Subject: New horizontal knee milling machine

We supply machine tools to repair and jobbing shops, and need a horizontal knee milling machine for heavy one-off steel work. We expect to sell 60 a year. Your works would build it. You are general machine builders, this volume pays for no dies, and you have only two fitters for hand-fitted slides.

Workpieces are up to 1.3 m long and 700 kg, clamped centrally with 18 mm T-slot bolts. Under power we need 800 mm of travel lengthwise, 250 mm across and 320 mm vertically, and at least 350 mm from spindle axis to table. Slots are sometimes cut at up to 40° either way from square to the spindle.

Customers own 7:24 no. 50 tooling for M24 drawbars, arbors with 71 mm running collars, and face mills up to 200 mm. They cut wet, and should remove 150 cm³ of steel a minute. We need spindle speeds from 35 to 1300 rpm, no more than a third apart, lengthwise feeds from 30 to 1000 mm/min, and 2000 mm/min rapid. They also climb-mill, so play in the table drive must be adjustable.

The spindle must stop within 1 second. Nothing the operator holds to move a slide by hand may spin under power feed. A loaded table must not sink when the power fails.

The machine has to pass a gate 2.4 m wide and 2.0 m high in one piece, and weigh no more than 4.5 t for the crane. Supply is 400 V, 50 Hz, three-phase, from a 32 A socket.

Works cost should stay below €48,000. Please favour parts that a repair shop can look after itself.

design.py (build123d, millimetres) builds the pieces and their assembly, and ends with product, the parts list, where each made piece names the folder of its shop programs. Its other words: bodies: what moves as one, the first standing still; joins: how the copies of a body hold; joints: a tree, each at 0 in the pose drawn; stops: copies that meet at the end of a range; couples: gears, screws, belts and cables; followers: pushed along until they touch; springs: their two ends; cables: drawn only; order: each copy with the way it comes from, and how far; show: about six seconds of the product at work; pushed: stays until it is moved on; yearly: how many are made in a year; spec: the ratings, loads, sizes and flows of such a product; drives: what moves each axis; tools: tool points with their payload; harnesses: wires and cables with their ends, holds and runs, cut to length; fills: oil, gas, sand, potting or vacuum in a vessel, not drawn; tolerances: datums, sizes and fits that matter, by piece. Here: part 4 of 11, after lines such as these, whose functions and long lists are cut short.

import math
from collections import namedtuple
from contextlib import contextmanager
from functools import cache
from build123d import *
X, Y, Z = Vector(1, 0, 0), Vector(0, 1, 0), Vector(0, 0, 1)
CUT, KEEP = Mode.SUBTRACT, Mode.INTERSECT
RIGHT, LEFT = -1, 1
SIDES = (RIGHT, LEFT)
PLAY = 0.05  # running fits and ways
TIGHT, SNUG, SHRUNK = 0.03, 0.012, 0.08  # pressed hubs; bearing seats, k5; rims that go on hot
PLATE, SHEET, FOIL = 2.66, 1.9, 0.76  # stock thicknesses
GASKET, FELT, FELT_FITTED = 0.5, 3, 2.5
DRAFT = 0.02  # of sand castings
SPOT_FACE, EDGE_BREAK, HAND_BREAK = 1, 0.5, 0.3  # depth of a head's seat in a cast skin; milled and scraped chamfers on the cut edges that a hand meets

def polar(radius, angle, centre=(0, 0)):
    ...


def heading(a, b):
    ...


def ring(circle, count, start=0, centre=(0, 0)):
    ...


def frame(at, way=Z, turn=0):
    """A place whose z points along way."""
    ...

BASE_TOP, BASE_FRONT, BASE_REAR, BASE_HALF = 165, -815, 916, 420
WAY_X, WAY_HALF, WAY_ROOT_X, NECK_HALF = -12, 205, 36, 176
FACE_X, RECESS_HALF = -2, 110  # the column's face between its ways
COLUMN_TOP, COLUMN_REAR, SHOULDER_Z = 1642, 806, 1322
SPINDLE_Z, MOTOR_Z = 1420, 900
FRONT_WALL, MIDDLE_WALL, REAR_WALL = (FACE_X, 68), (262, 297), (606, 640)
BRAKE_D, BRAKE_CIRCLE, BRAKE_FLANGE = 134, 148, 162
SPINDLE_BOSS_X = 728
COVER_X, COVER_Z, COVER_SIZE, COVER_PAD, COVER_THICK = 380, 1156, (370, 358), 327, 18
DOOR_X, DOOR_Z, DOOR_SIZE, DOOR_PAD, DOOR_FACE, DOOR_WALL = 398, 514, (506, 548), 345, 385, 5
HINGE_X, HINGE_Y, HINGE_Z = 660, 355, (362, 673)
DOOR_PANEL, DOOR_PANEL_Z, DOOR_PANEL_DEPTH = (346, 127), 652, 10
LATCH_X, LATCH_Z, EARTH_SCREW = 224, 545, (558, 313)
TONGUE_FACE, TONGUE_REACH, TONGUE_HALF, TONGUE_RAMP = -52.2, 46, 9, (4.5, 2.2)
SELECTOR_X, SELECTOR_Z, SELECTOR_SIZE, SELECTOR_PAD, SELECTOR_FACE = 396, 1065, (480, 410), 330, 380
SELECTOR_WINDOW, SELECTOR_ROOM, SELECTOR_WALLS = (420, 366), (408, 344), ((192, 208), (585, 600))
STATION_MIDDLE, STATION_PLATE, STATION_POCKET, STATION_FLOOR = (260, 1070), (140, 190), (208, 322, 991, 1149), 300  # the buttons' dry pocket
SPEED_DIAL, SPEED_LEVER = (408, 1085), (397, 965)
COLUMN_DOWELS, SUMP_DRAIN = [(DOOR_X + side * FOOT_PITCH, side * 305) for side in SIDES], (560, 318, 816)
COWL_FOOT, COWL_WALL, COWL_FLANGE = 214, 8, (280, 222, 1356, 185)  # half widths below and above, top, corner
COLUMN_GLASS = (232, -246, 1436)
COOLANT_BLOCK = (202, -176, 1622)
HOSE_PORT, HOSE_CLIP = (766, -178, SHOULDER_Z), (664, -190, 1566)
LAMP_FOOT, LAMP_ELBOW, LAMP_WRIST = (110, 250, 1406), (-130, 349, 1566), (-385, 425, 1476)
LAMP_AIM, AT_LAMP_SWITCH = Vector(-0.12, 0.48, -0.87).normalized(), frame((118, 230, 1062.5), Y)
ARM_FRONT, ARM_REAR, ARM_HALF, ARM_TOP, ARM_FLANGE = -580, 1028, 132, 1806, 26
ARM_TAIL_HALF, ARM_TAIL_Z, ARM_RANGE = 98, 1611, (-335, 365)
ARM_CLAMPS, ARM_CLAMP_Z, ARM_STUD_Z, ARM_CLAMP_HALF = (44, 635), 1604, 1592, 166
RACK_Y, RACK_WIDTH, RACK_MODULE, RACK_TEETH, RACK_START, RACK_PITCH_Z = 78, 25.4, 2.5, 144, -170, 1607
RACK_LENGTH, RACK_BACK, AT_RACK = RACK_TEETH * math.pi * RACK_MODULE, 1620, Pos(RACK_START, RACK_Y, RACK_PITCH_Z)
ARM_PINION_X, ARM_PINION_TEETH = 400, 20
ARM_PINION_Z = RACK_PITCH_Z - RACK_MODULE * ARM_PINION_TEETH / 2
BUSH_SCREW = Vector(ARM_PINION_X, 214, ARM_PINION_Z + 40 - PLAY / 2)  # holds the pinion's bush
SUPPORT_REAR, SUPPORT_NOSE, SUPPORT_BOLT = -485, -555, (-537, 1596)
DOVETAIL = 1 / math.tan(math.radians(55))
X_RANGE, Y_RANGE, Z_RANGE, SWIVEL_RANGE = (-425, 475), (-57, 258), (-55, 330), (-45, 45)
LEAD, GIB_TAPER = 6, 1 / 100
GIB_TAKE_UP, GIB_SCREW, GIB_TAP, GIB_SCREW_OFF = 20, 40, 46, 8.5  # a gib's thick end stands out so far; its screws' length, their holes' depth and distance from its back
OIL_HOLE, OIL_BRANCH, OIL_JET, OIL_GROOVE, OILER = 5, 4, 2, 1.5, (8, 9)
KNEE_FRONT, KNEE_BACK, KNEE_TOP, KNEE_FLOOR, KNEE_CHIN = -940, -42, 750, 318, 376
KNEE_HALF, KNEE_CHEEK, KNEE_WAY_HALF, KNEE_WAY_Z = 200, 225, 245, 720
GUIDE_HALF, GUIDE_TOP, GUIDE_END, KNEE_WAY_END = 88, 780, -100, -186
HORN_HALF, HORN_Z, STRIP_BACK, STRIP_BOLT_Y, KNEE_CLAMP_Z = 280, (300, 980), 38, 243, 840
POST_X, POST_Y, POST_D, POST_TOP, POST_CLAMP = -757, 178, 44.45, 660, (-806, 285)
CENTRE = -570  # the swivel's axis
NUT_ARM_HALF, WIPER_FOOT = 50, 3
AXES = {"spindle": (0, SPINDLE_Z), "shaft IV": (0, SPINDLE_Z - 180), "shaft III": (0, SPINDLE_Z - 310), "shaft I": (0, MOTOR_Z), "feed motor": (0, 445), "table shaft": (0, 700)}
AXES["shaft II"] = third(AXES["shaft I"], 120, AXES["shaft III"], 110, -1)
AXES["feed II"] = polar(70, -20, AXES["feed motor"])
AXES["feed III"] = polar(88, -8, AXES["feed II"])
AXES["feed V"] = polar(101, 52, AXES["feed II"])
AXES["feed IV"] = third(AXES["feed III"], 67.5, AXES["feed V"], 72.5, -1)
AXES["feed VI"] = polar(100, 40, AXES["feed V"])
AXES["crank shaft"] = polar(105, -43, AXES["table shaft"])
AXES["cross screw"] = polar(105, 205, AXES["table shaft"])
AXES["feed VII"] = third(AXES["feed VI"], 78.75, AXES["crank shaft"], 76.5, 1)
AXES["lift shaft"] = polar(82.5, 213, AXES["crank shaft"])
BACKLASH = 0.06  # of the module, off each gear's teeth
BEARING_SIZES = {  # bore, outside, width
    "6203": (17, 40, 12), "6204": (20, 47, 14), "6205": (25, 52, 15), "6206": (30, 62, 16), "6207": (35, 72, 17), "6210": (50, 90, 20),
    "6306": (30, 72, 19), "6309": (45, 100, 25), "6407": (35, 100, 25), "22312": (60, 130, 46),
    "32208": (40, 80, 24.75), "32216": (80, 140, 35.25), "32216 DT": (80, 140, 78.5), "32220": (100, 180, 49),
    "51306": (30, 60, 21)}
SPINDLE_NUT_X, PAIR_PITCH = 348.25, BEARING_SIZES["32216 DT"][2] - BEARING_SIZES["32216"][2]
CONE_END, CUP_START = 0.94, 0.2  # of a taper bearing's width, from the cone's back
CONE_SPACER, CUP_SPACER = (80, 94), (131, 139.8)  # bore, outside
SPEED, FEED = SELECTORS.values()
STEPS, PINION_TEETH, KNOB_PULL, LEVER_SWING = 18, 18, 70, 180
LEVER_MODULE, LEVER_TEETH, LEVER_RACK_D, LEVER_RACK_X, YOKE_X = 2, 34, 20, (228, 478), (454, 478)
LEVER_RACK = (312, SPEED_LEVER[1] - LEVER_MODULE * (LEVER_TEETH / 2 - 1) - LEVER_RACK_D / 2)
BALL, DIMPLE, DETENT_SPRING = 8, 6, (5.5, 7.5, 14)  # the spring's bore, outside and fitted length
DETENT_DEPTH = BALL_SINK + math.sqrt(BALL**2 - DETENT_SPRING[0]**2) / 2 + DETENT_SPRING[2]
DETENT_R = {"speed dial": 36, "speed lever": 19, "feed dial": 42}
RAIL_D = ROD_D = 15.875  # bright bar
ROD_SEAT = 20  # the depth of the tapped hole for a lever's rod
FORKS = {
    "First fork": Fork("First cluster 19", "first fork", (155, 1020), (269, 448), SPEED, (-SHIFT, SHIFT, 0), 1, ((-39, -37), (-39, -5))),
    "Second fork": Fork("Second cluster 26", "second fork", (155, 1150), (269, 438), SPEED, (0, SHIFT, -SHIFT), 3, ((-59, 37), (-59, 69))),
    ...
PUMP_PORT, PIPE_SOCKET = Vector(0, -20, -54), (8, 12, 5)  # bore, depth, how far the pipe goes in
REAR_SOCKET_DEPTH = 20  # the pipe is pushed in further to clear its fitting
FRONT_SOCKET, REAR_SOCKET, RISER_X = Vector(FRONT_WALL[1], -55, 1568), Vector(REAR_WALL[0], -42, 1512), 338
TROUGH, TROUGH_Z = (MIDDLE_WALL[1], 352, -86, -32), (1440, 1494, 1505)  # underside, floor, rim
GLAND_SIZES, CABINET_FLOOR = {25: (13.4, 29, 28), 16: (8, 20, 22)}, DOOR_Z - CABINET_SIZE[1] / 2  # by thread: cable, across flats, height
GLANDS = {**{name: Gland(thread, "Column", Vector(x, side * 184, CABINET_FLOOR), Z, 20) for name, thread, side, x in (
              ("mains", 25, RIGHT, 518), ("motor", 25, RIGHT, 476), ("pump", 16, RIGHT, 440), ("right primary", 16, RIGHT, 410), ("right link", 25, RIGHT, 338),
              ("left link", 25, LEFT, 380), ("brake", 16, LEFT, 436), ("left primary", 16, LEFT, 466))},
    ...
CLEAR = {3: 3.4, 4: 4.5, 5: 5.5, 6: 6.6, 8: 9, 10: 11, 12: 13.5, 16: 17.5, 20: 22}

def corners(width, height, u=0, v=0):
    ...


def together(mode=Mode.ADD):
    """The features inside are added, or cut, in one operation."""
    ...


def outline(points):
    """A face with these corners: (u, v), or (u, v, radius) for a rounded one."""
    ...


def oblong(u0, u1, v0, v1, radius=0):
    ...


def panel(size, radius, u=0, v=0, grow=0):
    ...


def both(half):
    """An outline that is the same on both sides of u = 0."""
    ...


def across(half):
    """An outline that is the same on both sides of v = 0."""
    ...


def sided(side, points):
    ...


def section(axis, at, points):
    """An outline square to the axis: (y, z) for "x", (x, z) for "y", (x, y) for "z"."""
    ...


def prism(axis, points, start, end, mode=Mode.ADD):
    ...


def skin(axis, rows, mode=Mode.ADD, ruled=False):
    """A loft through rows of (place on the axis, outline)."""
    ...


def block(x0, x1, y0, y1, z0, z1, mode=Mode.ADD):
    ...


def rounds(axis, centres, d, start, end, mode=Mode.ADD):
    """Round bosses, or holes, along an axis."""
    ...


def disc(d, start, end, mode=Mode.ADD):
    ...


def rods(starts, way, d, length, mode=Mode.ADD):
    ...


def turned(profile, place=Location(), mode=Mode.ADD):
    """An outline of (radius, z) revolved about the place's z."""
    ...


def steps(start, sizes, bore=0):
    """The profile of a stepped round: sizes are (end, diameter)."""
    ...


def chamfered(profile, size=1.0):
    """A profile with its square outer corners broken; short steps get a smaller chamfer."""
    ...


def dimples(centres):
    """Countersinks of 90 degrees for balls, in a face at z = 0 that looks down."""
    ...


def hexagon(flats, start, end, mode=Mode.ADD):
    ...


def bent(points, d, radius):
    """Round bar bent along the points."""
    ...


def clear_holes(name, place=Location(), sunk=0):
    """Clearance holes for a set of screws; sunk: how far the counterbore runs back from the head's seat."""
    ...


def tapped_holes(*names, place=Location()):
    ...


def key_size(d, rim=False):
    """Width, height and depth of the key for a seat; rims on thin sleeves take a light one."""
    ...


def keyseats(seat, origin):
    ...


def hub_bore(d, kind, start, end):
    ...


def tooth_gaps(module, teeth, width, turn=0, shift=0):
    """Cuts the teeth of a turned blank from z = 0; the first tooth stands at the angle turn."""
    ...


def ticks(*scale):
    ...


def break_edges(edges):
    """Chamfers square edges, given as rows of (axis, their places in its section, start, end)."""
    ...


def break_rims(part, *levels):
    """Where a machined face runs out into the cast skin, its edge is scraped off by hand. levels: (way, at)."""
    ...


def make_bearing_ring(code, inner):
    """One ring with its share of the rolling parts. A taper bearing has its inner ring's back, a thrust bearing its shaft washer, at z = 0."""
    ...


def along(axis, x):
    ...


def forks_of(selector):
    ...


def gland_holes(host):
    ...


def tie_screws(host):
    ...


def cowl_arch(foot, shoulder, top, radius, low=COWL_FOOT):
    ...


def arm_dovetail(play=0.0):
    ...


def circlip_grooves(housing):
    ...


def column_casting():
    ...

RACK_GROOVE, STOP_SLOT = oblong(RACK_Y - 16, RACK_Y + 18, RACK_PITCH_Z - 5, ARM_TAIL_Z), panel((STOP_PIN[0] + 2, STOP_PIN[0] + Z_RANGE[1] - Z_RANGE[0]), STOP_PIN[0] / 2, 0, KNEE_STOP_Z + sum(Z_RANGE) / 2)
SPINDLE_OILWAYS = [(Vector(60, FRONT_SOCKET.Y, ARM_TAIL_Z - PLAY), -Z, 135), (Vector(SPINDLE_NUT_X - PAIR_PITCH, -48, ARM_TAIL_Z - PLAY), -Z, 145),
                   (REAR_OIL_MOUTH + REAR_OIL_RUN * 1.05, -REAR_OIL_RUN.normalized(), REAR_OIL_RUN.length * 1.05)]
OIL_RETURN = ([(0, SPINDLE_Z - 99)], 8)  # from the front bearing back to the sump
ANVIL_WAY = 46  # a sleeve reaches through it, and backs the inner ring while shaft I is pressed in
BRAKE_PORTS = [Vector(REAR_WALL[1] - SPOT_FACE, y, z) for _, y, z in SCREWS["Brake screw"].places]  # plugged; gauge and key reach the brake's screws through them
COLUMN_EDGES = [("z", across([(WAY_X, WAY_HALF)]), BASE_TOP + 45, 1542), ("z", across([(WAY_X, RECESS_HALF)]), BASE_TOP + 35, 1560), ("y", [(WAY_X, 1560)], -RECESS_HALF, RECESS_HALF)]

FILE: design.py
def make_column():
    with BuildPart() as column:
        add(column_casting())
        break_rims(column, (X, COLUMN_REAR), (Y, SELECTOR_PAD))
        with together(CUT):
            # the overarm's seat, its clamps and its pinion
            prism("x", arm_dovetail(PLAY), WAY_X, 760)
            prism("x", RACK_GROOVE, WAY_X, 760)
            rounds("y", [(x, ARM_STUD_Z) for x in ARM_CLAMPS], 17.5, -ARM_CLAMP_HALF, ARM_CLAMP_HALF)
            rounds("y", [(x, ARM_CLAMP_Z) for x in ARM_CLAMPS], 55, -ARM_CLAMP_HALF - 20, -70)
            rounds("y", [(x, ARM_STUD_Z) for x in ARM_CLAMPS], 40, ARM_CLAMP_HALF, 230)
            rounds("y", [(ARM_PINION_X, ARM_PINION_Z)], 56, RACK_Y - 15, 230)
        # bearing seats, each line from the front: (diameter, start, end)
        seats = {"spindle": [(180, FACE_X, 57), (166, 57, 64), (142, 64, 70), (140, 250, TROUGH[1]), (90, 600, SPINDLE_BOSS_X)],  # a weir keeps oil at the front bearing
                 "shaft IV": [(135, FACE_X, 10), (130, 10, 62), (118, 62, 70), (88, 250, 272), (100, 272, COLUMN_REAR)],
                 "shaft III": [(70, FACE_X, 272), (100, 272, COLUMN_REAR)],
                 "shaft II": [(62, 250, 278), (72, 278, 300), (90, 600, COLUMN_REAR)],
                 "shaft I": [(ANVIL_WAY, 185, 270), (62, 270, 278), (72, 278, 300), (90, 600, 650), (250, 740, COLUMN_REAR)]}  # IEC 160 B5 spigot
        with together(CUT):
            for axis, bores in seats.items():
                for d, start, end in bores:
                    rounds("x", [AXES[axis]], d, start, end)
            circlip_grooves("Column")
        with together(CUT):
            prism("x", STOP_SLOT, FACE_X, FACE_X + 20)  # ends the knee's travel
            rods([COLUMN_GLASS], Y, 30, 60)
            rods([HOSE_PORT], -Z, 26, 190)
            rods([BUSH_SCREW], -Z, 6, 14)
            rounds("z", COLUMN_DOWELS, 12, BASE_TOP, CABINET_FLOOR)
            rods([at for at in CABINET_ELBOWS], X, 32, 60)
            gland_holes("Column")
            rods([SUMP_DRAIN], -Y, 16, 75)
            rods(BRAKE_PORTS, -X, 16, REAR_WALL[1] - REAR_WALL[0])
            rods(BRAKE_PORTS, X, 24, SPOT_FACE)
            rods([FRONT_SOCKET], -X, *PIPE_SOCKET[:2])
            rods([REAR_SOCKET], X, PIPE_SOCKET[0], REAR_SOCKET_DEPTH)
            for mouth, way, depth in SPINDLE_OILWAYS:
                rods([mouth], way, OIL_HOLE, depth)
            rods([mouth for mouth, *_ in SPINDLE_OILWAYS[:2]], -Z, 6, 15)
            rounds("x", *OIL_RETURN, *FRONT_WALL)
            for side in SIDES:
                rods([(HINGE_X, side * DOOR_PAD, z - 17) for z in HINGE_Z], -Y * side, 8, 20)
            clear_holes("Column screw")
            clear_holes("Toe screw")
            tapped_holes("Spindle cap screw", "Rear cap screw", "Brake screw", "Motor bolt", "Cowl screw", "Cover screw", "Selector screw", "Plate screw",
                         "Right panel screw", "Left panel screw", "Block screw", "Clip screw", "Lamp screw", "Switch box screw",
                         "Plunger pump screw", "Manifold screw", "Right switch screw", "Left switch screw", "Right earth screw", "Left earth screw", "Column cam screw", *tie_screws("Column"))
        break_edges(COLUMN_EDGES)
    return column.part


CABINET_ELBOWS = [(DOOR_X - DOOR_SIZE[0] / 2 - 4, -305, z) for z in (600, 392)]
AT_COVER = frame((COVER_X, -COVER_PAD, COVER_Z), -Y)


COVER_PARTING = COVER_THICK - 5


def cover_casting(stock=0):
    low = GASKET - stock
    with BuildPart() as cover:
        prism("z", panel(COVER_SIZE, 45), low, COVER_THICK)
        fillet(cover.edges().group_by(Axis.Z)[-1], COVER_THICK - COVER_PARTING - 0.5)
        split(bisect_by=Plane.XY.offset(COVER_PARTING))
        skin("z", [(low, panel(COVER_SIZE, 45, grow=(low - COVER_PARTING) * DRAFT)), (COVER_PARTING, panel(COVER_SIZE, 45))])
        skin("z", [(-7, panel((290, 270), 50, grow=4)), (7, panel((290, 270), 50, grow=-4))], CUT)
        turned([(0, low), (25 - stock / 2, low), (25 + (8 - GASKET) / 2, 8), (0, 8)])
    return cover.part


def make_side_cover():
    with BuildPart() as cover:
        add(cover_casting())
        disc(30, 0, COVER_THICK, CUT)  # filler
        clear_holes("Cover screw", AT_COVER, sunk=12)
    return cover.part


def make_plate(size, thick, hole=0, inset=4.5, radius=3):
    """A flat plate with a screw hole in each corner."""
    with BuildPart() as plate:
        prism("z", panel(size, radius), 0, thick)
        if hole:
            rounds("z", corners(size[0] - 2 * inset, size[1] - 2 * inset), hole, 0, thick, CUT)
    return plate.part


LARGE_PLUG, SMALL_PLUG = (135, 12, 5.8), (70, 16)


def make_bore_plug(d, length, rim=0):
    """Closes a bore in column or knee; the tapped hole takes a puller, and a rim holds the bearing behind it."""
    r = d / 2 + TIGHT
    back = [(r - 3, length), (r - 3, length + rim), (r - 9, length + rim), (r - 9, length)] if rim else []
    with BuildPart() as plug:
        turned([(0, 0), (r, 0), (r, length - 1), (r - 1, length), *back, (0, length)])
        disc(6, 0, 9, CUT)
    return plug.part


def cowl_casting():
    """A cast shell over the motor's flange and the coolant pump, open below."""
    rows = [(COLUMN_REAR, 265, 207, 1342, 172), (855, 262, 206, 1318, 172), (900, 256, 205, 1282, 172), (932, 240, 194, 1244, 165), (951, 212, 172, 1205, 150), (961, 178, 144, 1165, 128)]  # x, half widths, top, corner
    with BuildPart() as cowl:
        for wall, mode in ((0, Mode.ADD), (COWL_WALL, CUT)):
            last = len(rows) - 1
            skin("x", [(x - wall * (k / last) ** 2, cowl_arch(foot - wall, top_half - wall, top - wall, radius - wall, COWL_FOOT - wall)) for k, (x, foot, top_half, top, radius) in enumerate(rows)], mode)
            # the raised field on its back, and the rib down its middle
            field = [(345 + wall, 963, 66), (450, 976, 98), (700, 987, 136), (950, 985, 138), (1140 - wall, 963, 84)]
            skin("z", [(z, across([(930, half + 25 - wall), (x - wall, half - wall, 14 - wall)])) for z, x, half in field], mode)
            if not wall:
                skin("z", [(z, across([(960, 30), (x, 12, 8)])) for z, x in ((400, 975), (550, 992), (700, 998), (1000, 994), (1160, 978))])
                prism("x", cowl_arch(*COWL_FLANGE), COLUMN_REAR, COLUMN_REAR + 6)
                prism("y", [(948, 240), (970, 240, 3), (970, 249, 3), (948, 254)], -192, 192)
        rounds("x", [AXES["shaft I"]], 344, 900, 1010, CUT)
        prism("x", [(-105, MOTOR_Z - 128), (0, MOTOR_Z - 232, 30), (105, MOTOR_Z - 128)], 900, 1010, CUT)
        prism("y", oblong(909, 1030, 789, 1012, 14), -280, -90, CUT)  # round the terminal box
        for side in SIDES:
            prism("y", oblong(838, 901, 688, 719, 15), side * 210, side * 280, CUT)  # hand holes
    return cowl.part


def make_cowl():
    with BuildPart() as cowl:
        add(cowl_casting())
        clear_holes("Cowl screw", sunk=SPOT_FACE)
    return cowl.part


MOTOR_EYE, MOTOR_ENTRY = (0, 170, 207), (-165, -98, 106)


def make_eye_bolt():
    """DIN 580 M12."""
    with BuildPart() as bolt:
        turned([(0, -20), (6, -20), (6, 0), (15, 0), (15, 4), (9, 10), (0, 10)])
        turned(panel((11, 11), 5, 20.5), frame((0, 0, 27), X))
    return bolt.part


def make_motor_housing():
    """IEC 160M B5: the flange's face at z = 0, the shaft along -z, the terminal box towards -x."""
    with BuildPart() as housing:
        turned([(0, -5), (125, -5), (125, 0), (175, 0), (175, 15), (118, 15), (118, 62), (146, 72), (146, 88), (128, 88), (128, 334), (146, 338), (146, 375), (0, 375)])
        prism("x", oblong(-78, 84, 84, 228, 8), -192, -110)  # terminal box and lid
        skin("x", [(-192, oblong(-70, 76, 92, 218, 10)), (-208, oblong(-58, 64, 102, 208, 10))])
        rounds("x", corners(146, 128, 3, 156), 10, -196, -192)
        rods([(-170, -98, 182), MOTOR_ENTRY], Y, 30, 28)
        rounds("y", [(0, MOTOR_EYE[2])], 32, -MOTOR_EYE[1], MOTOR_EYE[1])
        block(-8, 8, 120, 166, 252, 282)
        add(Rot(0, 0, 135) * Pos(150, -24, 184) * Solid.make_box(4, 48, 84))  # rating plate
        rounds("z", ring(300, 4, 45), 18.5, 0, 15, CUT)
        disc(42.2, -5, 375, CUT)
        fins = [Rot(0, 0, a) * Solid.extrude(section("y", v - 2, [(90, 86), (high, 86), (high, 318), (high - 22, 336), (90, 336)]), Y * 4)
                for a in (0, 90, 180, 270) for v in range(-75, 76, 15) for high in [round(math.sqrt(154**2 - v**2))]]
        add(fins + [Rot(0, 0, a) * Pos(120, -7, 86) * Solid.make_box(31, 14, 280) for a in (45, 135, 225, 315)])
        rods([MOTOR_EYE], -Y, 12, 24, CUT)
        add(make_fan_cowl(308, 340, 494, 292))
    return housing.part


def make_fan_cowl(d, start, end, seat, screws=45):
    r = d / 2
    with BuildPart() as cowl:
        turned([(r, start), (r, end - 0.13 * d, 12), (0.85 * r, end, 5), (0, end), (0, end - 2), (0.85 * r - 2, end - 2), (r - 2, end - 0.13 * d - 1), (r - 2, start + 35), (seat / 2, start + 35), (seat / 2, start + 27), (r - 2, start + 27), (r - 2, start)])
        add([frame((*polar(r - 1, a), start + 22), (*polar(1, a), 0)) * Solid.make_cylinder(5, 5) for a in range(screws, 360, 90)])
        slots = [(u, v) for u in range(-120, 121, 40) for v in range(-119, 120, 14) if math.hypot(abs(u) + 17, abs(v) + 5) < 0.8 * r]
        add([Pos(u - 17, v - 4.5, end - 3) * Solid.make_box(34, 9, 4) for u, v in slots], mode=CUT)
    return cowl.part


def make_motor_shaft(d, length, body, fan):
    """With its key and fan."""
    width, height, depth = key_size(d)
    with BuildPart() as shaft:
        disc(d, -length, body + 45)
        prism("x", oblong(-width / 2, width / 2, 3 - length, -8, width / 2), d / 2 - depth, d / 2 + height - depth)
        add([Rot(0, 0, 60 * k) * Pos(-fan / 2, -1.5, body + 8) * Solid.make_box(fan, 3, 36) for k in range(3)])
    return shaft.part


COUPLING_PINS, COUPLING_X = ring(92, 6, 30), (642, 744)


def make_coupling_half():
    """Two face each other; each carries three pins, and takes the rubber bushes of the other's."""
    with BuildPart() as half:
        turned(chamfered(steps(0, [(24, 68), (48, 128)], 42 - TIGHT)))
        hub_bore(42 - TIGHT, "key", 0, 48)
        rounds("z", COUPLING_PINS[::2], 12 - TIGHT, 24, 48, CUT)
        rounds("z", COUPLING_PINS[1::2], 22, 24, 48, CUT)
    return half.part


def make_brake_stator():
    with BuildPart() as stator:
        turned(steps(0, [(8, BRAKE_FLANGE), (31.7, BRAKE_D)], 52))
        rounds("z", ring(BRAKE_CIRCLE, 3), CLEAR[6], 0, 8, CUT)
    return stator.part


def make_brake_rotor():
    with BuildPart() as rotor:
        turned(steps(0, [(12, BRAKE_D - 2), (23, 56)]))
        hub_bore(35, "key", 0, 23)
    return rotor.part


NOSE_X, SPINDLE_THREAD = -88, (342, 368)
SPINDLE_TAPER, DRIVE_SLOT = [(69.85 / 2, 0), (21, (69.85 - 42) * 24 / 7), (21, 140)], oblong(-12.7, 12.7, 0, 12.5)  # ISO 297 no. 50
SPINDLE_SEATS = [(8, 128.57), (57, 100 + SNUG), (76, 98), (165, 85 + TIGHT), (238, 82 + TIGHT), (SPINDLE_THREAD[1], 80), (690, 70), (702, 58), (722, 50 + SNUG), (748, 45)]
SPINDLE_BORE, SPINDLE_BLANK = 29, chamfered(steps(0, [(x - NOSE_X, d) for x, d in SPINDLE_SEATS]))


def make_spindle():
    """Its nose is at z = 0."""
    with BuildPart() as spindle:
        turned(SPINDLE_BLANK)
        turned([(0, 0), *SPINDLE_TAPER, (0, SPINDLE_TAPER[-1][1])], mode=CUT)
        disc(SPINDLE_BORE, 0, SPINDLE_BLANK[-1][1], CUT)
        prism("x", DRIVE_SLOT, -70, 70, CUT)
        rounds("z", ring(101.6, 4, 45), 16, 0, 30, CUT)
        tapped_holes("Drive key screw", place=along("spindle", NOSE_X))
        keyseats("Spindle", NOSE_X)
    return spindle.part


def make_drive_key():
    with BuildPart() as key:
        block(-13, 13, -12.7, 12.7, 0, 25)
        chamfer(key.edges().group_by(Axis.Z)[0], 1)
        turned(steps(0, [(12, 18), (25, CLEAR[10])]), mode=CUT)
    return key.part


def make_lock_nut(thread, outside, width):
    with BuildPart() as nut:
        turned(steps(0, [(width, outside)], thread))
        add([Rot(0, 0, 90 * k) * Pos(outside / 2 - 3.5, -4, 0) * Solid.make_box(5, 8, width) for k in range(4)], mode=CUT)
    return nut.part

def make_tandem_ring(inner):
    """The cones or the cups of the matched pair, with the spacer that they come with. Oil enters by a groove and four holes in the cups' spacer."""
    width, (bore, outside) = BEARING_SIZES["32216"][2], CONE_SPACER if inner else CUP_SPACER
    with BuildPart() as pair:
        if inner:
            turned(steps(CONE_END * width, [(PAIR_PITCH, outside)], bore))
        else:
            turned(steps(width, [(PAIR_PITCH - 3, outside), (PAIR_PITCH + 3, outside - 2 * OIL_GROOVE), (PAIR_PITCH + CUP_START * width, outside)], bore))
            for axis in "xy":
                rounds(axis, [(0, PAIR_PITCH)], OIL_BRANCH, -outside / 2, outside / 2, CUT)
        add([Pos(0, 0, z) * make_bearing_ring("32216", inner) for z in (0, PAIR_PITCH)])
    return pair.part


CAP_SPIGOT, CAP_NOTCH, CAP_NOTCH_FLOOR = 19.8, ([(0, -92)], 22), -4  # the notch lets the oil into its return


def make_spindle_cap():
    """Closes the front bearing, with a lip seal behind two grooves that keep the coolant out."""
    with BuildPart() as cap:
        turned([(64.6, -38), (78, -38, 3), (82, -20), (109, -20, 2), (109, 0), (90 - PLAY, 0), (90 - PLAY, CAP_SPIGOT), (84, CAP_SPIGOT), (84, 6), (64.6, 6)])
        for z in (-32, -21):
            disc(136, z, z + 5, CUT)
        disc(150, -9, 6, CUT)  # the lip seal's seat
        rounds("z", *CAP_NOTCH, CAP_NOTCH_FLOOR, CAP_SPIGOT, CUT)
        clear_holes("Spindle cap screw", along("spindle", FACE_X), sunk=10)
    return cap.part


def make_rear_cap():
    """Its spigot stands clear of the rear bearing, which floats."""
    with BuildPart() as cap:
        turned([(23, 3.5), (31, 3.5), (31, -4.5), (38, -4.5), (38, -5), (45 - PLAY, -5), (45 - PLAY, 0), (58, 0), (58, 6, 1), (23, 6)])
        clear_holes("Rear cap screw", along("spindle", SPINDLE_BOSS_X))
    return cap.part


# ---------------------------------------------------------------- doors
def door_casting(side):
    """A stepped pan with a sunk field for the switch; its origin is the middle of the pad that it shuts on."""
    rim, face = 17, DOOR_FACE - DOOR_PAD
    field = lambda grow: panel(DOOR_PANEL, 2, 0, DOOR_PANEL_Z - DOOR_Z, grow)
    with BuildPart() as door:
        prism("y", panel(DOOR_SIZE, 50), side * 2, side * rim)
        fillet(door.edges().group_by(Axis.Y)[-(side > 0)], 3)
        skin("y", [(side * rim, panel(DOOR_SIZE, 56, -2, 0, -12)), (side * face, panel(DOOR_SIZE, 56, -2, 0, -14))])
        fillet(door.edges().group_by(Axis.Y)[-(side > 0)], 3)
        skin("y", [(0, panel(DOOR_SIZE, 56, -2, 0, -17)), (side * (face - DOOR_WALL), panel(DOOR_SIZE, 56, -2, 0, -19))], CUT)
        prism("y", field(DOOR_WALL + 2), side * (face - DOOR_PANEL_DEPTH - DOOR_WALL), side * (face - 1))
        skin("y", [(side * (face - DOOR_PANEL_DEPTH), field(0)), (side * face, field(1))], CUT)
    return door.part


LATCH_CUTOUT = panel((20, 98), 3, LATCH_X - DOOR_X, LATCH_Z - DOOR_Z - 35)


def make_door(side):
    face = DOOR_FACE - DOOR_PAD
    with BuildPart() as door:
        add(door_casting(side))
        rounds("y", [(0, DOOR_PANEL_Z - DOOR_Z)], 40.5, 0, side * face, CUT)
        prism("y", LATCH_CUTOUT, 0, side * face, CUT)
        rounds("y", [(EARTH_SCREW[0] - DOOR_X, EARTH_SCREW[1] - DOOR_Z)], 5, 0, side * face, CUT)
        rods([(DOOR_SIZE[0] / 2, side * (HINGE_Y - DOOR_PAD), z + 17 - DOOR_Z) for z in HINGE_Z], -X, 8, 16, CUT)
    return door.part


def make_hinge_eye():
    """Half of a screw-in hinge, with its stud along x."""
    with BuildPart() as eye:
        disc(14, 0, 34)
        rounds("x", [(0, 17)], 8, 0, 22)
        disc(7.1, 0, 34, CUT)
    return eye.part


def make_hinge_pin():
    """Its grooved end grips in the lower eye."""
    with BuildPart() as pin:
        turned([(0, -34), (3.55, -34), (3.55, -2), (3.5, -1), (3.5, 34.2), (6, 34.2), (6, 37, 2), (0, 37)])
    return pin.part


def make_latch_case():
    """A flush lever latch, with its lock."""
    with BuildPart() as case:
        prism("z", panel((26, 106), 2, 0, -35), 0, 4)
        prism("z", panel((20, 98), 3, 0, -35), -16, 0)
        disc(10, -16, 4, CUT)
        rounds("z", [(0, -77)], 13, 4, 5.5)
    return case.part


def make_latch_lever():
    with BuildPart() as lever:
        prism("z", oblong(-8, 8, -66, 12, 2), 4.1, 8)
        rounds("z", [(0, -52)], 8, 7, 8, CUT)
        disc(9.9, TONGUE_FACE, 4.1)
        prism("z", panel((7, 7), 1), -54.6, TONGUE_FACE)
        disc(4, -56, -44, CUT)
    return lever.part


def tongue_blank():
    with BuildPart() as tongue:
        prism("z", oblong(-TONGUE_REACH, TONGUE_HALF, -TONGUE_HALF, TONGUE_HALF, 4), TONGUE_FACE - PLATE, TONGUE_FACE)
        prism("z", panel((7.2, 7.2), 0), -56, -52, CUT)
    return tongue.part


def make_latch_tongue():
    """Its bevelled edges draw the door onto the gasket."""
    wide, high = TONGUE_RAMP
    with BuildPart() as tongue:
        add(tongue_blank())
        for side in SIDES:
            prism("x", sided(side, [(TONGUE_HALF, TONGUE_FACE - high), (TONGUE_HALF, TONGUE_FACE), (TONGUE_HALF - wide, TONGUE_FACE)]), -TONGUE_REACH, TONGUE_HALF, CUT)
    return tongue.part


def make_switch_box():
    """The lamp's switch."""
    with BuildPart() as box:
        prism("z", panel((34, 62), 4), 0, 28)
        prism("z", panel((14, 22), 2), 28, 32)
        clear_holes("Switch box screw", AT_LAMP_SWITCH, sunk=20)
    return box.part


# ---------------------------------------------------------------- speed selector
STATION = [(225 + 40 * k, 1125) for k in range(3)] + [(245, 1062)]  # start, stop, rapid, emergency stop
SELECTOR_EYE, FEED_EYE = (SELECTOR_X, 352, 1252), (-430, 268, 644)  # M12 for an eye bolt
SELECTOR_DETENTS = [(x, z + way * DETENT_R[name]) for name, (x, z), way in (("speed dial", SPEED_DIAL, 1), ("speed lever", SPEED_LEVER, 1), ("speed lever", SPEED_LEVER, -1))]
JOG_OUTLET = (250, 318)  # the jog switch's wires leave the pocket downward, bedded in sealant


def selector_casting():
    """Closes the gear room's left window; two walls reach in, and carry the forks' rails and the disc's shaft."""
    dome = lambda grow: panel(SELECTOR_ROOM, 16, SELECTOR_X, SELECTOR_Z, grow)
    inside, (rack_y, rack_z) = SELECTOR_FACE - 6, LEVER_RACK
    with BuildPart() as housing:
        prism("y", panel(SELECTOR_SIZE, 30, SELECTOR_X, SELECTOR_Z), SELECTOR_PAD + GASKET, SELECTOR_PAD + 14)
        skin("y", [(SELECTOR_PAD + 14, dome(12)), (SELECTOR_FACE, dome(8))])
        fillet(housing.edges().group_by(Axis.Y)[-1], 6)
        prism("y", dome(0), SELECTOR_PAD, inside, CUT)
        with together():
            for wall in SELECTOR_WALLS:
                prism("x", [(inside, 975), (133, 1000, 20), (133, 1165, 20), (190, 1228, 20), (inside, 1228)], *wall)
            for x in (338, YOKE_X[0] - 16):  # the lever rack's guides
                prism("x", [(inside, rack_z - 18), (rack_y - 18, rack_z - 18, 17), (rack_y - 18, rack_z + 18, 17), (inside, rack_z + 18)], x, x + 16)
            block(*SPEED.block, SELECTOR_FACE - 20, inside, SPEED.centre[1] - 53, SPEED.centre[1] + 53)
            block(488, 522, rack_y + 5, inside, rack_z - 37, rack_z - 18)  # carries the jog switch
            rounds("y", [SPEED_DIAL], 40, SPEED.centre[0] + 36.1, inside)
            rounds("y", [SPEED_LEVER], 56, SELECTOR_FACE - 60, inside)
            rounds("y", SELECTOR_DETENTS[:1], 22, SELECTOR_FACE - 26, inside)
            rounds("z", [SELECTOR_EYE[:2]], 30, SELECTOR_EYE[2] - 34, SELECTOR_EYE[2])
            rods([GLANDS["selector"].at], X, 26, 10)
            block(268, 422, inside - 6, inside, 890, 911)  # for the tie mounts
            prism("y", oblong(SELECTOR_WALLS[0][0], STATION_POCKET[1] + 8, STATION_POCKET[2] - 16, STATION_POCKET[3] + 16), STATION_FLOOR - 8, inside)
        prism("y", oblong(*STATION_POCKET, 8), STATION_FLOOR, SELECTOR_FACE, CUT)
    return housing.part


AT_STATION_PLATE = frame((STATION_MIDDLE[0], SELECTOR_FACE, STATION_MIDDLE[1]), Y)


def make_station_plate():
    """Carries the column's four buttons, and comes off with them."""
    with BuildPart() as plate:
        prism("z", panel(STATION_PLATE, 6), 0, SHEET)
        rounds("z", [(x - STATION_MIDDLE[0], STATION_MIDDLE[1] - z) for x, z in STATION], 22.3, 0, SHEET, CUT)
        clear_holes("Station screw", AT_STATION_PLATE)
    return plate.part


def make_selector_housing():
    with BuildPart() as housing:
        add(selector_casting())
        with together(CUT):
            rounds("x", [FORKS[name].rail for name in forks_of(SPEED)], RAIL_D - TIGHT, SELECTOR_WALLS[0][0], SELECTOR_WALLS[1][1])
            rounds("x", [SPEED.centre], 25, *SELECTOR_WALLS[1])
            rounds("x", [LEVER_RACK], LEVER_RACK_D, *LEVER_RACK_X)
            rounds("y", [SPEED_DIAL, SPEED_LEVER], 20, 290, SELECTOR_FACE)
            rounds("y", SELECTOR_DETENTS, BALL + 0.2, SELECTOR_FACE - DETENT_DEPTH, SELECTOR_FACE)
            rounds("z", [JOG_OUTLET], 8, STATION_POCKET[2] - 16, STATION_POCKET[2])
            rods([SELECTOR_EYE], -Z, 12, 22)
            clear_holes("Selector screw", sunk=4)
            clear_holes("Rack block screw", sunk=11)
            gland_holes("Selector housing")
            tapped_holes("Jog switch screw", "Station screw", *tie_screws("Selector housing"))
    return housing.part


DIAL_FLUTES, DIAL_MARKS = (ring(68, 8), 14, 23, 42), range(0, 360, 360 // STEPS)
DIMPLES = {name: ring(2 * r, 2 if name == "speed lever" else STEPS, 270) for name, r in DETENT_R.items()}
LEVER_HEXAGON, LEVER_FLAT = (15 - PLAY, -76, -60.2), (-23, 12)


def make_speed_dial():
    """Eighteen marks round its rim and as many dimples in its back; a bevel is pinned on its stem."""
    with BuildPart() as dial:
        turned([(0, -98), (6.5, -98), (7 - PLAY / 2, -97.5), (7 - PLAY / 2, -79), (10 - PLAY / 2, -79), (10 - PLAY / 2, 0), (75, 0), (75, 8), (60, 13), (18, 13), (18, 24), (30, 24, 2), (30, 42, 6), (0, 42)])
        ticks(75, 0, 1, DIAL_MARKS)
        rounds("z", *DIAL_FLUTES, CUT)
        dimples(DIMPLES["speed dial"])
        rounds("y", [(0, -86)], 4, -8, 8, CUT)
    return dial.part


def make_speed_lever():
    """Half a turn draws the disc off the racks; two balls hold it at both ends."""
    with BuildPart() as lever:
        turned([(0, -82), (6, -82), *steps(-81, [(-77.4, 14), (-76.3, 13.4), (-76, 14)])[1:]])
        hexagon(*LEVER_HEXAGON)
        turned([(0, -60.2), (10 - PLAY / 2, -60.2), (10 - PLAY / 2, 0), (26, 0), (26, 34, 4), (0, 34)])
        rods(SPEED_LEVER_ROD[:1], X, 12, ROD_SEAT, CUT)
        block(-27, LEVER_FLAT[0], -15, 15, LEVER_FLAT[1], 34, CUT)
        dimples(DIMPLES["speed lever"])
    return lever.part


def make_lever_rod(points, d, thread=10):
    """A bent rod, threaded at its start for the hub and at its end for a ball knob."""
    points = [Vector(p) for p in points]
    first, last = (points[0] - points[1]).normalized(), (points[-1] - points[-2]).normalized()
    with BuildPart() as rod:
        if len(points) > 2:
            bent(points, d, 2 * d)
        else:
            rods(points[:1], last, d, (points[1] - points[0]).length)
        rods(points[:1], first, 12, 14)
        rods(points[-1:], last, thread, 14)
    return rod.part


# ---------------------------------------------------------------- coolant and lamp
def make_coolant_block():
    with BuildPart() as piece:
        block(-22, 22, -16, 16, -20, 20)
        chamfer(piece.edges().filter_by(Axis.X), 1.5)
        rounds("x", [(0, 0)], 10, -22, 22, CUT)
        for way in SIDES:
            rounds("x", [(0, 0)], 16.662, way * 10, way * 22, CUT)  # G3/8
        clear_holes("Block screw", Pos(COOLANT_BLOCK), sunk=19)
    return piece.part


def make_hose_tail():
    with BuildPart() as tail:
        turned(steps(-9, [(0, 16.662), (30, 14)]))
        hexagon(22, 0, 8)
        disc(8, -9, 30, CUT)
    return tail.part


def make_hose_clip():
    with BuildPart() as clip:
        disc(24, -7, 7)
        block(0, 27, 10, 12, -7, 7)
        disc(22, -7, 7, CUT)
        rounds("y", [(20, 0)], 5.5, 9, 13, CUT)
    return clip.part


def make_tap_body():
    """Mini ball valve G3/8: the male end screws in along -z, the stem points along y."""
    with BuildPart() as body:
        turned(steps(-9, [(0, 16.662), (46, 20)]))
        hexagon(21, 0, 6)
        hexagon(21, 36, 48)
        rounds("y", [(0, 22)], 10, 0, 15)
        disc(8, -9, 48, CUT)
        disc(16.662, 38, 48, CUT)
        rounds("y", [(0, 22)], 5.1, 0, 15, CUT)
        with Locations((0, 0, 22)):
            Sphere(5.75, mode=CUT)
    return body.part


def make_tap_handle():
    with BuildPart() as handle:
        with Locations((0, 0, 22)):
            Sphere(5.65)
        rounds("y", [(0, 22)], 5, 0, 16)
        rounds("y", [(0, 22)], 12, 15.2, 24)
        prism("y", oblong(-3, 3, 2, 42, 3), 15.2, 26)
        disc(8, 10, 34, CUT)
    return handle.part


NOZZLE_PATH = [(0, 0, 0), (-44, -18, -9), (-84, -72, -36), (-134, -126, -70), (-198, -222, -98), (-258, -252, -182), (-308, -234, -254), (-344, -176, -306), (-366, -120, -348)]
TAP_END = Vector(COOLANT_BLOCK) - X * 70


LINK, LINKS = 19.5, 31


def nozzle_links():
    """Where each link of the jointed hose lies, and the nozzle after them."""
    line = Edge.make_spline([TAP_END - X * 14 + Vector(p) for p in NOZZLE_PATH], [-X, Vector(-0.3, 0.76, -0.58)])
    fine, spot, places = iter(line.positions([k / 500 for k in range(501)])), line @ 0, []
    for _ in range(LINKS + 1):
        way = (next((p for p in fine if (p - spot).length >= LINK), spot + line % 1) - spot).normalized()
        places.append(frame(spot, way))
        spot += way * LINK
    return places


def ball_end(z):
    with Locations((0, 0, z)):
        Sphere(8)


def socket_end(profile):
    """A hose link's body, with the socket that snaps over the ball before it."""
    turned([(0, -3), (10.5, -3), (12, 3, 5), *profile])
    Sphere(8.02, mode=CUT)


def make_hose_stem():
    with BuildPart() as stem:
        turned(steps(-9, [(0, 16.662), (10, 11.2)]))
        hexagon(19, 0, 5)
        ball_end(14)
        disc(8, -9, 25, CUT)
    return stem.part


def make_hose_link():
    with BuildPart() as link:
        socket_end([(5.6, LINK - 6), (5.6, LINK - 4), (0, LINK - 4)])
        ball_end(LINK)
        disc(8, 0, LINK + 8, CUT)
    return link.part


def make_nozzle():
    with BuildPart() as nozzle:
        socket_end([(7, 14), (4.5, 40), (0, 40)])
        disc(6, 0, 40, CUT)
    return nozzle.part


def make_lamp_foot():
    with BuildPart() as foot:
        prism("x", [(-40, -32), (-35, -32), (-35, -5), (36, -5), (36, 3), (-40, 3)], -25, 25)
        turned([(0, 3), (20, 3), (16, 26), (0, 26)])
        disc(14, 0, 26, CUT)
        clear_holes("Lamp screw", Pos(LAMP_FOOT))
    return foot.part


def make_lamp_arm():
    """Post, two links, their three friction joints, and the ribbed head."""
    shoulder, elbow, wrist = Vector(0, 0, 72), Vector(LAMP_ELBOW) - Vector(LAMP_FOOT), Vector(LAMP_WRIST) - Vector(LAMP_FOOT)
    with BuildPart() as arm:
        turned(steps(2, [(26, 13.9), (66, 18)]))
        for a, b, size in ((shoulder, elbow, (20, 30)), (elbow, wrist, (12, 14))):
            extrude(Plane(a, x_dir=(b - a).cross(Z), z_dir=b - a) * outline(panel(size, 3)), (b - a).length, dir=(b - a).normalized())
        pivot = (wrist - shoulder).cross(Z).normalized()
        rods([p - pivot * 16 for p in (shoulder, elbow, wrist)], pivot, 38, 32)
        rods([wrist], LAMP_AIM, 16, 34)
        ribs = [p for z in range(58, 118, 12) for p in ((56, z), (61, z + 2), (61, z + 7), (56, z + 9))]
        turned([(0, 30), (28, 30), (50, 44, 8), *ribs, (56, 132), (62, 134), (62, 158), (55, 158), (55, 150), (50, 150), (22, 80), (0, 80)], frame(wrist, LAMP_AIM))
    return arm.part


# ================================================================ overarm
def arm_body(wall=0):
    """The crowned box above the flange, or with wall its core."""
    low = COLUMN_TOP + ARM_FLANGE - (4 if wall else 0)
    crown = [(ARM_FRONT + 14 + 2 * wall, low), (-492 + wall, 1758 - wall, 110 - wall), (60, ARM_TOP - wall, 3500), (954 - wall, ARM_TOP - wall, 135 - wall), (ARM_REAR - 12 - 1.5 * wall, low)]
    with BuildPart() as body:
        prism("y", crown, -ARM_HALF, ARM_HALF)
        prism("x", both([(124 - wall, low), (101 - wall, ARM_TOP + 1)]), ARM_FRONT, ARM_REAR, KEEP)
        sides = body.faces().sort_by(Axis.Y)
        fillet([e for f in (sides[0], sides[-1]) for e in f.edges() if e.center().Z > low + 1], 38 - wall)
    return body.part


def overarm_casting():
    with BuildPart() as core:  # four rooms between three ribs
        add(arm_body(16))
        for x in (-150, 250, 650):
            block(x - 7, x + 7, -ARM_HALF, ARM_HALF, COLUMN_TOP, ARM_TOP, CUT)
    with BuildPart() as arm:
        block(ARM_FRONT, ARM_REAR, -ARM_HALF, ARM_HALF, COLUMN_TOP, COLUMN_TOP + ARM_FLANGE)
        add(arm_body())
        prism("x", arm_dovetail(), ARM_FRONT, ARM_REAR)
        add(core.part, mode=CUT)
        with together(CUT):
            prism("x", both([(40, ARM_TAIL_Z), (15, COLUMN_TOP - 2, 14)]), ARM_FRONT, ARM_REAR)
            for x in (-330, 50, 450, 820):  # core openings
                prism("z", oblong(x - 50, x + 50, -20, 20, 20), ARM_TAIL_Z, 1670)
    return arm.part


RACK_SEAT = oblong(RACK_START - 10, RACK_START + RACK_LENGTH + 10, RACK_Y - RACK_WIDTH / 2, ARM_TAIL_HALF + 12, 10)
ARM_EDGES = [("x", both([(ARM_HALF, COLUMN_TOP), (ARM_HALF, COLUMN_TOP + ARM_FLANGE)]), ARM_FRONT, ARM_REAR),
             ("y", [(x, COLUMN_TOP + ARM_FLANGE) for x in (ARM_FRONT, ARM_REAR)], -ARM_HALF, ARM_HALF), ("y", [(x, ARM_TAIL_Z) for x in (ARM_FRONT, ARM_REAR)], -ARM_TAIL_HALF, ARM_TAIL_HALF),
             *[("y", [(x, COLUMN_TOP) for x in (ARM_FRONT, ARM_REAR)], side * (arm_dovetail()[1][0] + 3), side * ARM_HALF) for side in SIDES]]
ARM_TIPS = [sided(side, [(ARM_TAIL_HALF + y, ARM_TAIL_Z + z) for y, z in ((-2, -1), (1, -1), (1, 2), (-0.5, 2))]) for side in SIDES]  # the dovetail's sharp tips are taken off


def make_overarm():
    with BuildPart() as arm:
        add(overarm_casting())
        prism("z", RACK_SEAT, ARM_TAIL_Z, RACK_BACK, CUT)
        tapped_holes("Rack screw")
        for tip in ARM_TIPS:
            prism("x", tip, ARM_FRONT, ARM_REAR, CUT)
        break_edges(ARM_EDGES)
    return arm.part


def make_rack():
    """Its teeth point down, from z = 0 on the pitch line."""
    pitch, lean = math.pi * RACK_MODULE, math.tan(math.radians(20))
    gap = lambda z: pitch / 4 + BACKLASH * RACK_MODULE / 2 - z * lean
    root, tip = 1.25 * RACK_MODULE, -RACK_MODULE
    teeth = [(pitch * (k + 0.5) + way * gap(z), z) for k in range(RACK_TEETH) for way, z in ((-1, tip), (-1, root), (1, root), (1, tip))]
    back = RACK_BACK - RACK_PITCH_Z
    with BuildPart() as rack:
        prism("y", [(0, back), (0, tip), *teeth, (RACK_LENGTH, tip), (RACK_LENGTH, back)], -RACK_WIDTH / 2, RACK_WIDTH / 2)
        clear_holes("Rack screw", AT_RACK, sunk=14)
    return rack.part


ARM_PINION_BLANK = chamfered(steps(-156, [(-136, 24), (0, 25 - PLAY), (29.6, RACK_MODULE * (ARM_PINION_TEETH + 2))]), 0.5)
ARM_SQUARE = (17, -156, -136)


def make_arm_pinion():
    """Its shaft ends in a square for a key, on the left side."""
    turn = 90 + 360 * ((ARM_PINION_X - RACK_START) / (math.pi * RACK_MODULE) - 0.5) / ARM_PINION_TEETH
    with BuildPart() as pinion:
        turned(ARM_PINION_BLANK)
        tooth_gaps(RACK_MODULE, ARM_PINION_TEETH, ARM_PINION_BLANK[-1][1], turn)
        flats, start, end = ARM_SQUARE
        extrude(section("z", start, panel((30, 30), 0)) - section("z", start, panel((flats, flats), 2)), end - start, dir=Z, mode=CUT)
    return pinion.part


PAD_NOTCH = [(ARM_CLAMP_Z - z, y + 126) for y, z in arm_dovetail()]


def make_clamp_pad():
    """Its slanted end draws against the overarm's dovetail; z points into the column."""
    with BuildPart() as pad:
        disc(55 - 2 * PLAY, 0, 52)
        rounds("z", [(0, ARM_CLAMP_Z - ARM_STUD_Z)], 16, 0, 52, CUT)
        prism("x", PAD_NOTCH, -30, 30, CUT)
    return pad.part


SUPPORT_WELL, SUPPORT_WICK = (-537, 1548), (-517, 0)
SUPPORT_PLAY = 0.01  # each support is fitted to its overarm, so that its stiff jaws close at a light pull
SUPPORT_LENGTH, SUPPORT_SEAT, SUPPORT_TAPER = SUPPORT_REAR - SUPPORT_NOSE, 95, 1 / 20
WICK, WICK_Z = (14, 68), SPINDLE_Z + SUPPORT_SEAT / 2  # diameter, length
# One set screw, deep in its hole, pinches the wick and so sets the drip. Another stands in the bush's groove, and a third locks it.
BUSH_GROOVE_ANGLE, SUPPORT_TAP = 215, 20
AT_WICK_SCREW = frame((SUPPORT_WICK[0] - WICK[0] / 2 + 0.5, 0, 1488), -X)
AT_GROOVE_SCREW = frame((-540, *polar(43, BUSH_GROOVE_ANGLE, AXES["spindle"])), (0, *polar(1, BUSH_GROOVE_ANGLE)))
SUPPORT_TAPS = [AT_WICK_SCREW * Pos(0, 0, 14), AT_GROOVE_SCREW * Pos(0, 0, 22)]


def support_taper(*lengths):
    """Points of the bush's seat, so far from the support's nose."""
    return [((SUPPORT_SEAT - z * SUPPORT_TAPER) / 2, z) for z in lengths]


def support_casting():
    with BuildPart() as support:
        prism("x", [(ARM_HALF, COLUMN_TOP - PLAY), (ARM_HALF, 1567), (0, 1250, 66), (-ARM_HALF, 1567), (-ARM_HALF, COLUMN_TOP - PLAY)], ARM_FRONT, SUPPORT_REAR)
        prism("y", [(ARM_FRONT, 1570), (SUPPORT_NOSE, 1495), (SUPPORT_NOSE, 1300), (ARM_FRONT, 1300)], -ARM_HALF, ARM_HALF, CUT)
        rounds("y", [SUPPORT_WELL], 30, 3 - ARM_HALF, ARM_HALF - 3)
        block(ARM_FRONT, SUPPORT_REAR, -72, 72, ARM_TAIL_Z + 4, COLUMN_TOP, CUT)
        rounds("x", [AXES["spindle"]], 82, ARM_FRONT, SUPPORT_REAR, CUT)
    return support.part


SUPPORT_SLITS = [oblong(side * 54, side * 58, 1572, ARM_TAIL_Z) for side in SIDES]  # they let the jaws close


def make_arbor_support():
    with BuildPart() as support:
        add(support_casting())
        for points in (arm_dovetail(SUPPORT_PLAY), *SUPPORT_SLITS):
            prism("x", points, ARM_FRONT, SUPPORT_REAR, CUT)
        rounds("y", [SUPPORT_BOLT], CLEAR[16], -ARM_HALF, ARM_HALF, CUT)
        turned([(0, 0), *support_taper(0, SUPPORT_LENGTH), (0, SUPPORT_LENGTH)], along("spindle", SUPPORT_NOSE), CUT)
        rounds("y", [SUPPORT_WELL], 14.5, -ARM_HALF, ARM_HALF, CUT)  # oil well, and the wick's way to the bush
        for side in SIDES:
            rounds("y", [SUPPORT_WELL], 16, side * (ARM_HALF - 19), side * ARM_HALF, CUT)
        rounds("x", [(0, SUPPORT_WELL[1] - 6)], 20, SUPPORT_WELL[0], SUPPORT_REAR, CUT)
        rounds("z", [SUPPORT_WICK], WICK[0], SPINDLE_Z, ARM_TAIL_Z, CUT)
        rods([SUPPORT_TAPS[0].position], -X, 8, SUPPORT_TAPS[0].position.X - SUPPORT_NOSE, CUT)
        for at in SUPPORT_TAPS:
            rods([at.position], -at.z_axis.direction, 6, SUPPORT_TAP, CUT)
    return support.part


BUSH_SLIT = [polar(math.hypot(u, v), BUSH_GROOVE_ANGLE + heading((0, 0), (u, v))) for u, v in across([(34, 1), (42.5, 1), (42.5, 3.1), (49, 3.1)])]  # with the groove over it


def make_support_bush():
    """Takes the arbor's running collar of 71. It is slit and tapered: a turn of its nut closes it by 0.1."""
    with BuildPart() as bush:
        neck, thread, end = (SUPPORT_LENGTH + z for z in (-10, -6, 15))
        turned([(35.5, -8), *support_taper(-8, neck), (43, neck), (43, thread), (45, thread), (45, end), (35.5, end)])
        prism("z", BUSH_SLIT, -8, end, CUT)
        rounds("y", [(0, 35)], 5, 0, 50, CUT)
    return bush.part


def make_wick():
    """A felt plug under the oil well, which it empties drop by drop."""
    with BuildPart() as wick:
        disc(WICK[0], 0, WICK[1])
    return wick.part


# ================================================================ knee
WINDOW_X = (CENTRE + Y_RANGE[0] - NUT_ARM_HALF, CENTRE + Y_RANGE[1] + NUT_ARM_HALF)  # its ends stop the saddle
KNEE_ELBOW, KNEE_GLASS, KNEE_FILLER = (-585, -KNEE_CHEEK, 368), (-389, -KNEE_CHEEK, 358), (-366, -KNEE_CHEEK - PLATE - GASKET, 501)
KNEE_WALL, BORED_FROM_REAR = -118, ("feed VII", "lift shaft")  # plugged holes in the rear wall let the boring bar in
ANVIL_PLUG_X = WAY_X - 2  # a third is plugged after the table shaft has been pressed in against a sleeve
SHAFT_SEAL, SEAL_BACKS = (28, 47, 7), (11, 7, 3)  # where its seat ends in cross flange, crank flange and feed motor
WAY_COVER, COVER_STOPS, WAY_COVER_HALF, COVER_SINK = (CENTRE - 363, CENTRE + 309), (KNEE_FRONT + 6, WAY_X - 6), 54.8, 2
COVER_LAG = [stop - end - travel for stop, end, travel in zip(COVER_STOPS, WAY_COVER, Y_RANGE)][::-1]  # its free travel on the saddle
COVER_RECESS = oblong(*COVER_STOPS, -55, 55, 10)
KNEE_EYES, SADDLE_EYES, SWIVEL_EYES = [*[(-790, side * 72, GUIDE_TOP) for side in SIDES], *[(-90, side * 140, KNEE_TOP - 8) for side in SIDES]], ring(300, 2), [(85, -215), (-85, 215)]  # M16, M12 and M12 for eye bolts
POSTS, POST_BOSS = [(POST_X, side * POST_Y) for side in SIDES], 208
WAY_EDGE_X = WAY_ROOT_X - (WAY_HALF - NECK_HALF) / DOVETAIL
GIB_SCREW_ASIDE = GIB_SCREW_OFF * math.hypot(1, DOVETAIL)  # beside a slanted gib
THROUGH_GIB = Vector(-DOVETAIL, 1, 0).normalized()


def knee_gib(z):
    """Its thickness."""
    return 13 - GIB_TAPER * (HORN_Z[1] - z)


def on_flank(side, off, x):
    """A point that lies off outside the slanted face of the column's way."""
    return (x, side * (NECK_HALF + off + (WAY_ROOT_X - x) * DOVETAIL))


def behind_gib(x, z):
    """The point of the gib's back that lies square over this place of the column's way."""
    return Vector(*on_flank(RIGHT, 0, x), z) - THROUGH_GIB * knee_gib(z) * THROUGH_GIB.Y


KNEE_GIB_SCREWS = [frame((*on_flank(RIGHT, knee_gib(z) + GIB_SCREW_ASIDE, 18), z), Z * way) for z, way in zip(HORN_Z, SIDES)]
# The knee's clamp screw runs in the strip and draws into the knee; its cone drives a pin square against the gib
CLAMP_GAP, KNEE_PIN, KNEE_PIN_X, KNEE_CLAMP_SHANK, KNEE_CLAMP_SCREW = 3, (0, 11.9, 22), -1, 26, 74  # a clamp's hub stands CLAMP_GAP off its seat
AT_KNEE_PIN = frame((*on_flank(RIGHT, knee_gib(KNEE_CLAMP_Z + KNEE_PIN[1] / 2), KNEE_PIN_X), KNEE_CLAMP_Z), (DOVETAIL, -1, 0))
# A ball oiler in each horn feeds a groove in the knee's way, and one in each strip a groove on the slanted face.
HORN_OILERS, WAY_GROOVE_Y, WAY_GROOVE_Z = [frame((-29, side * HORN_HALF, 826), Y * side) for side in SIDES], 180, (340, 940)
FLANK_GROOVE_X, STRIP_OILER_Z = 10, 915
STRIP_OILERS = [frame((STRIP_BACK, y, STRIP_OILER_Z), X) for y in (behind_gib(FLANK_GROOVE_X, STRIP_OILER_Z).Y, on_flank(LEFT, PLAY, FLANK_GROOVE_X)[1])]
WAY_GROOVES = [oblong(side * WAY_GROOVE_Y - 4, side * WAY_GROOVE_Y + 4, *WAY_GROOVE_Z, 4) for side in SIDES]
KNEE_DRAIN = (-200, 60, KNEE_FLOOR)
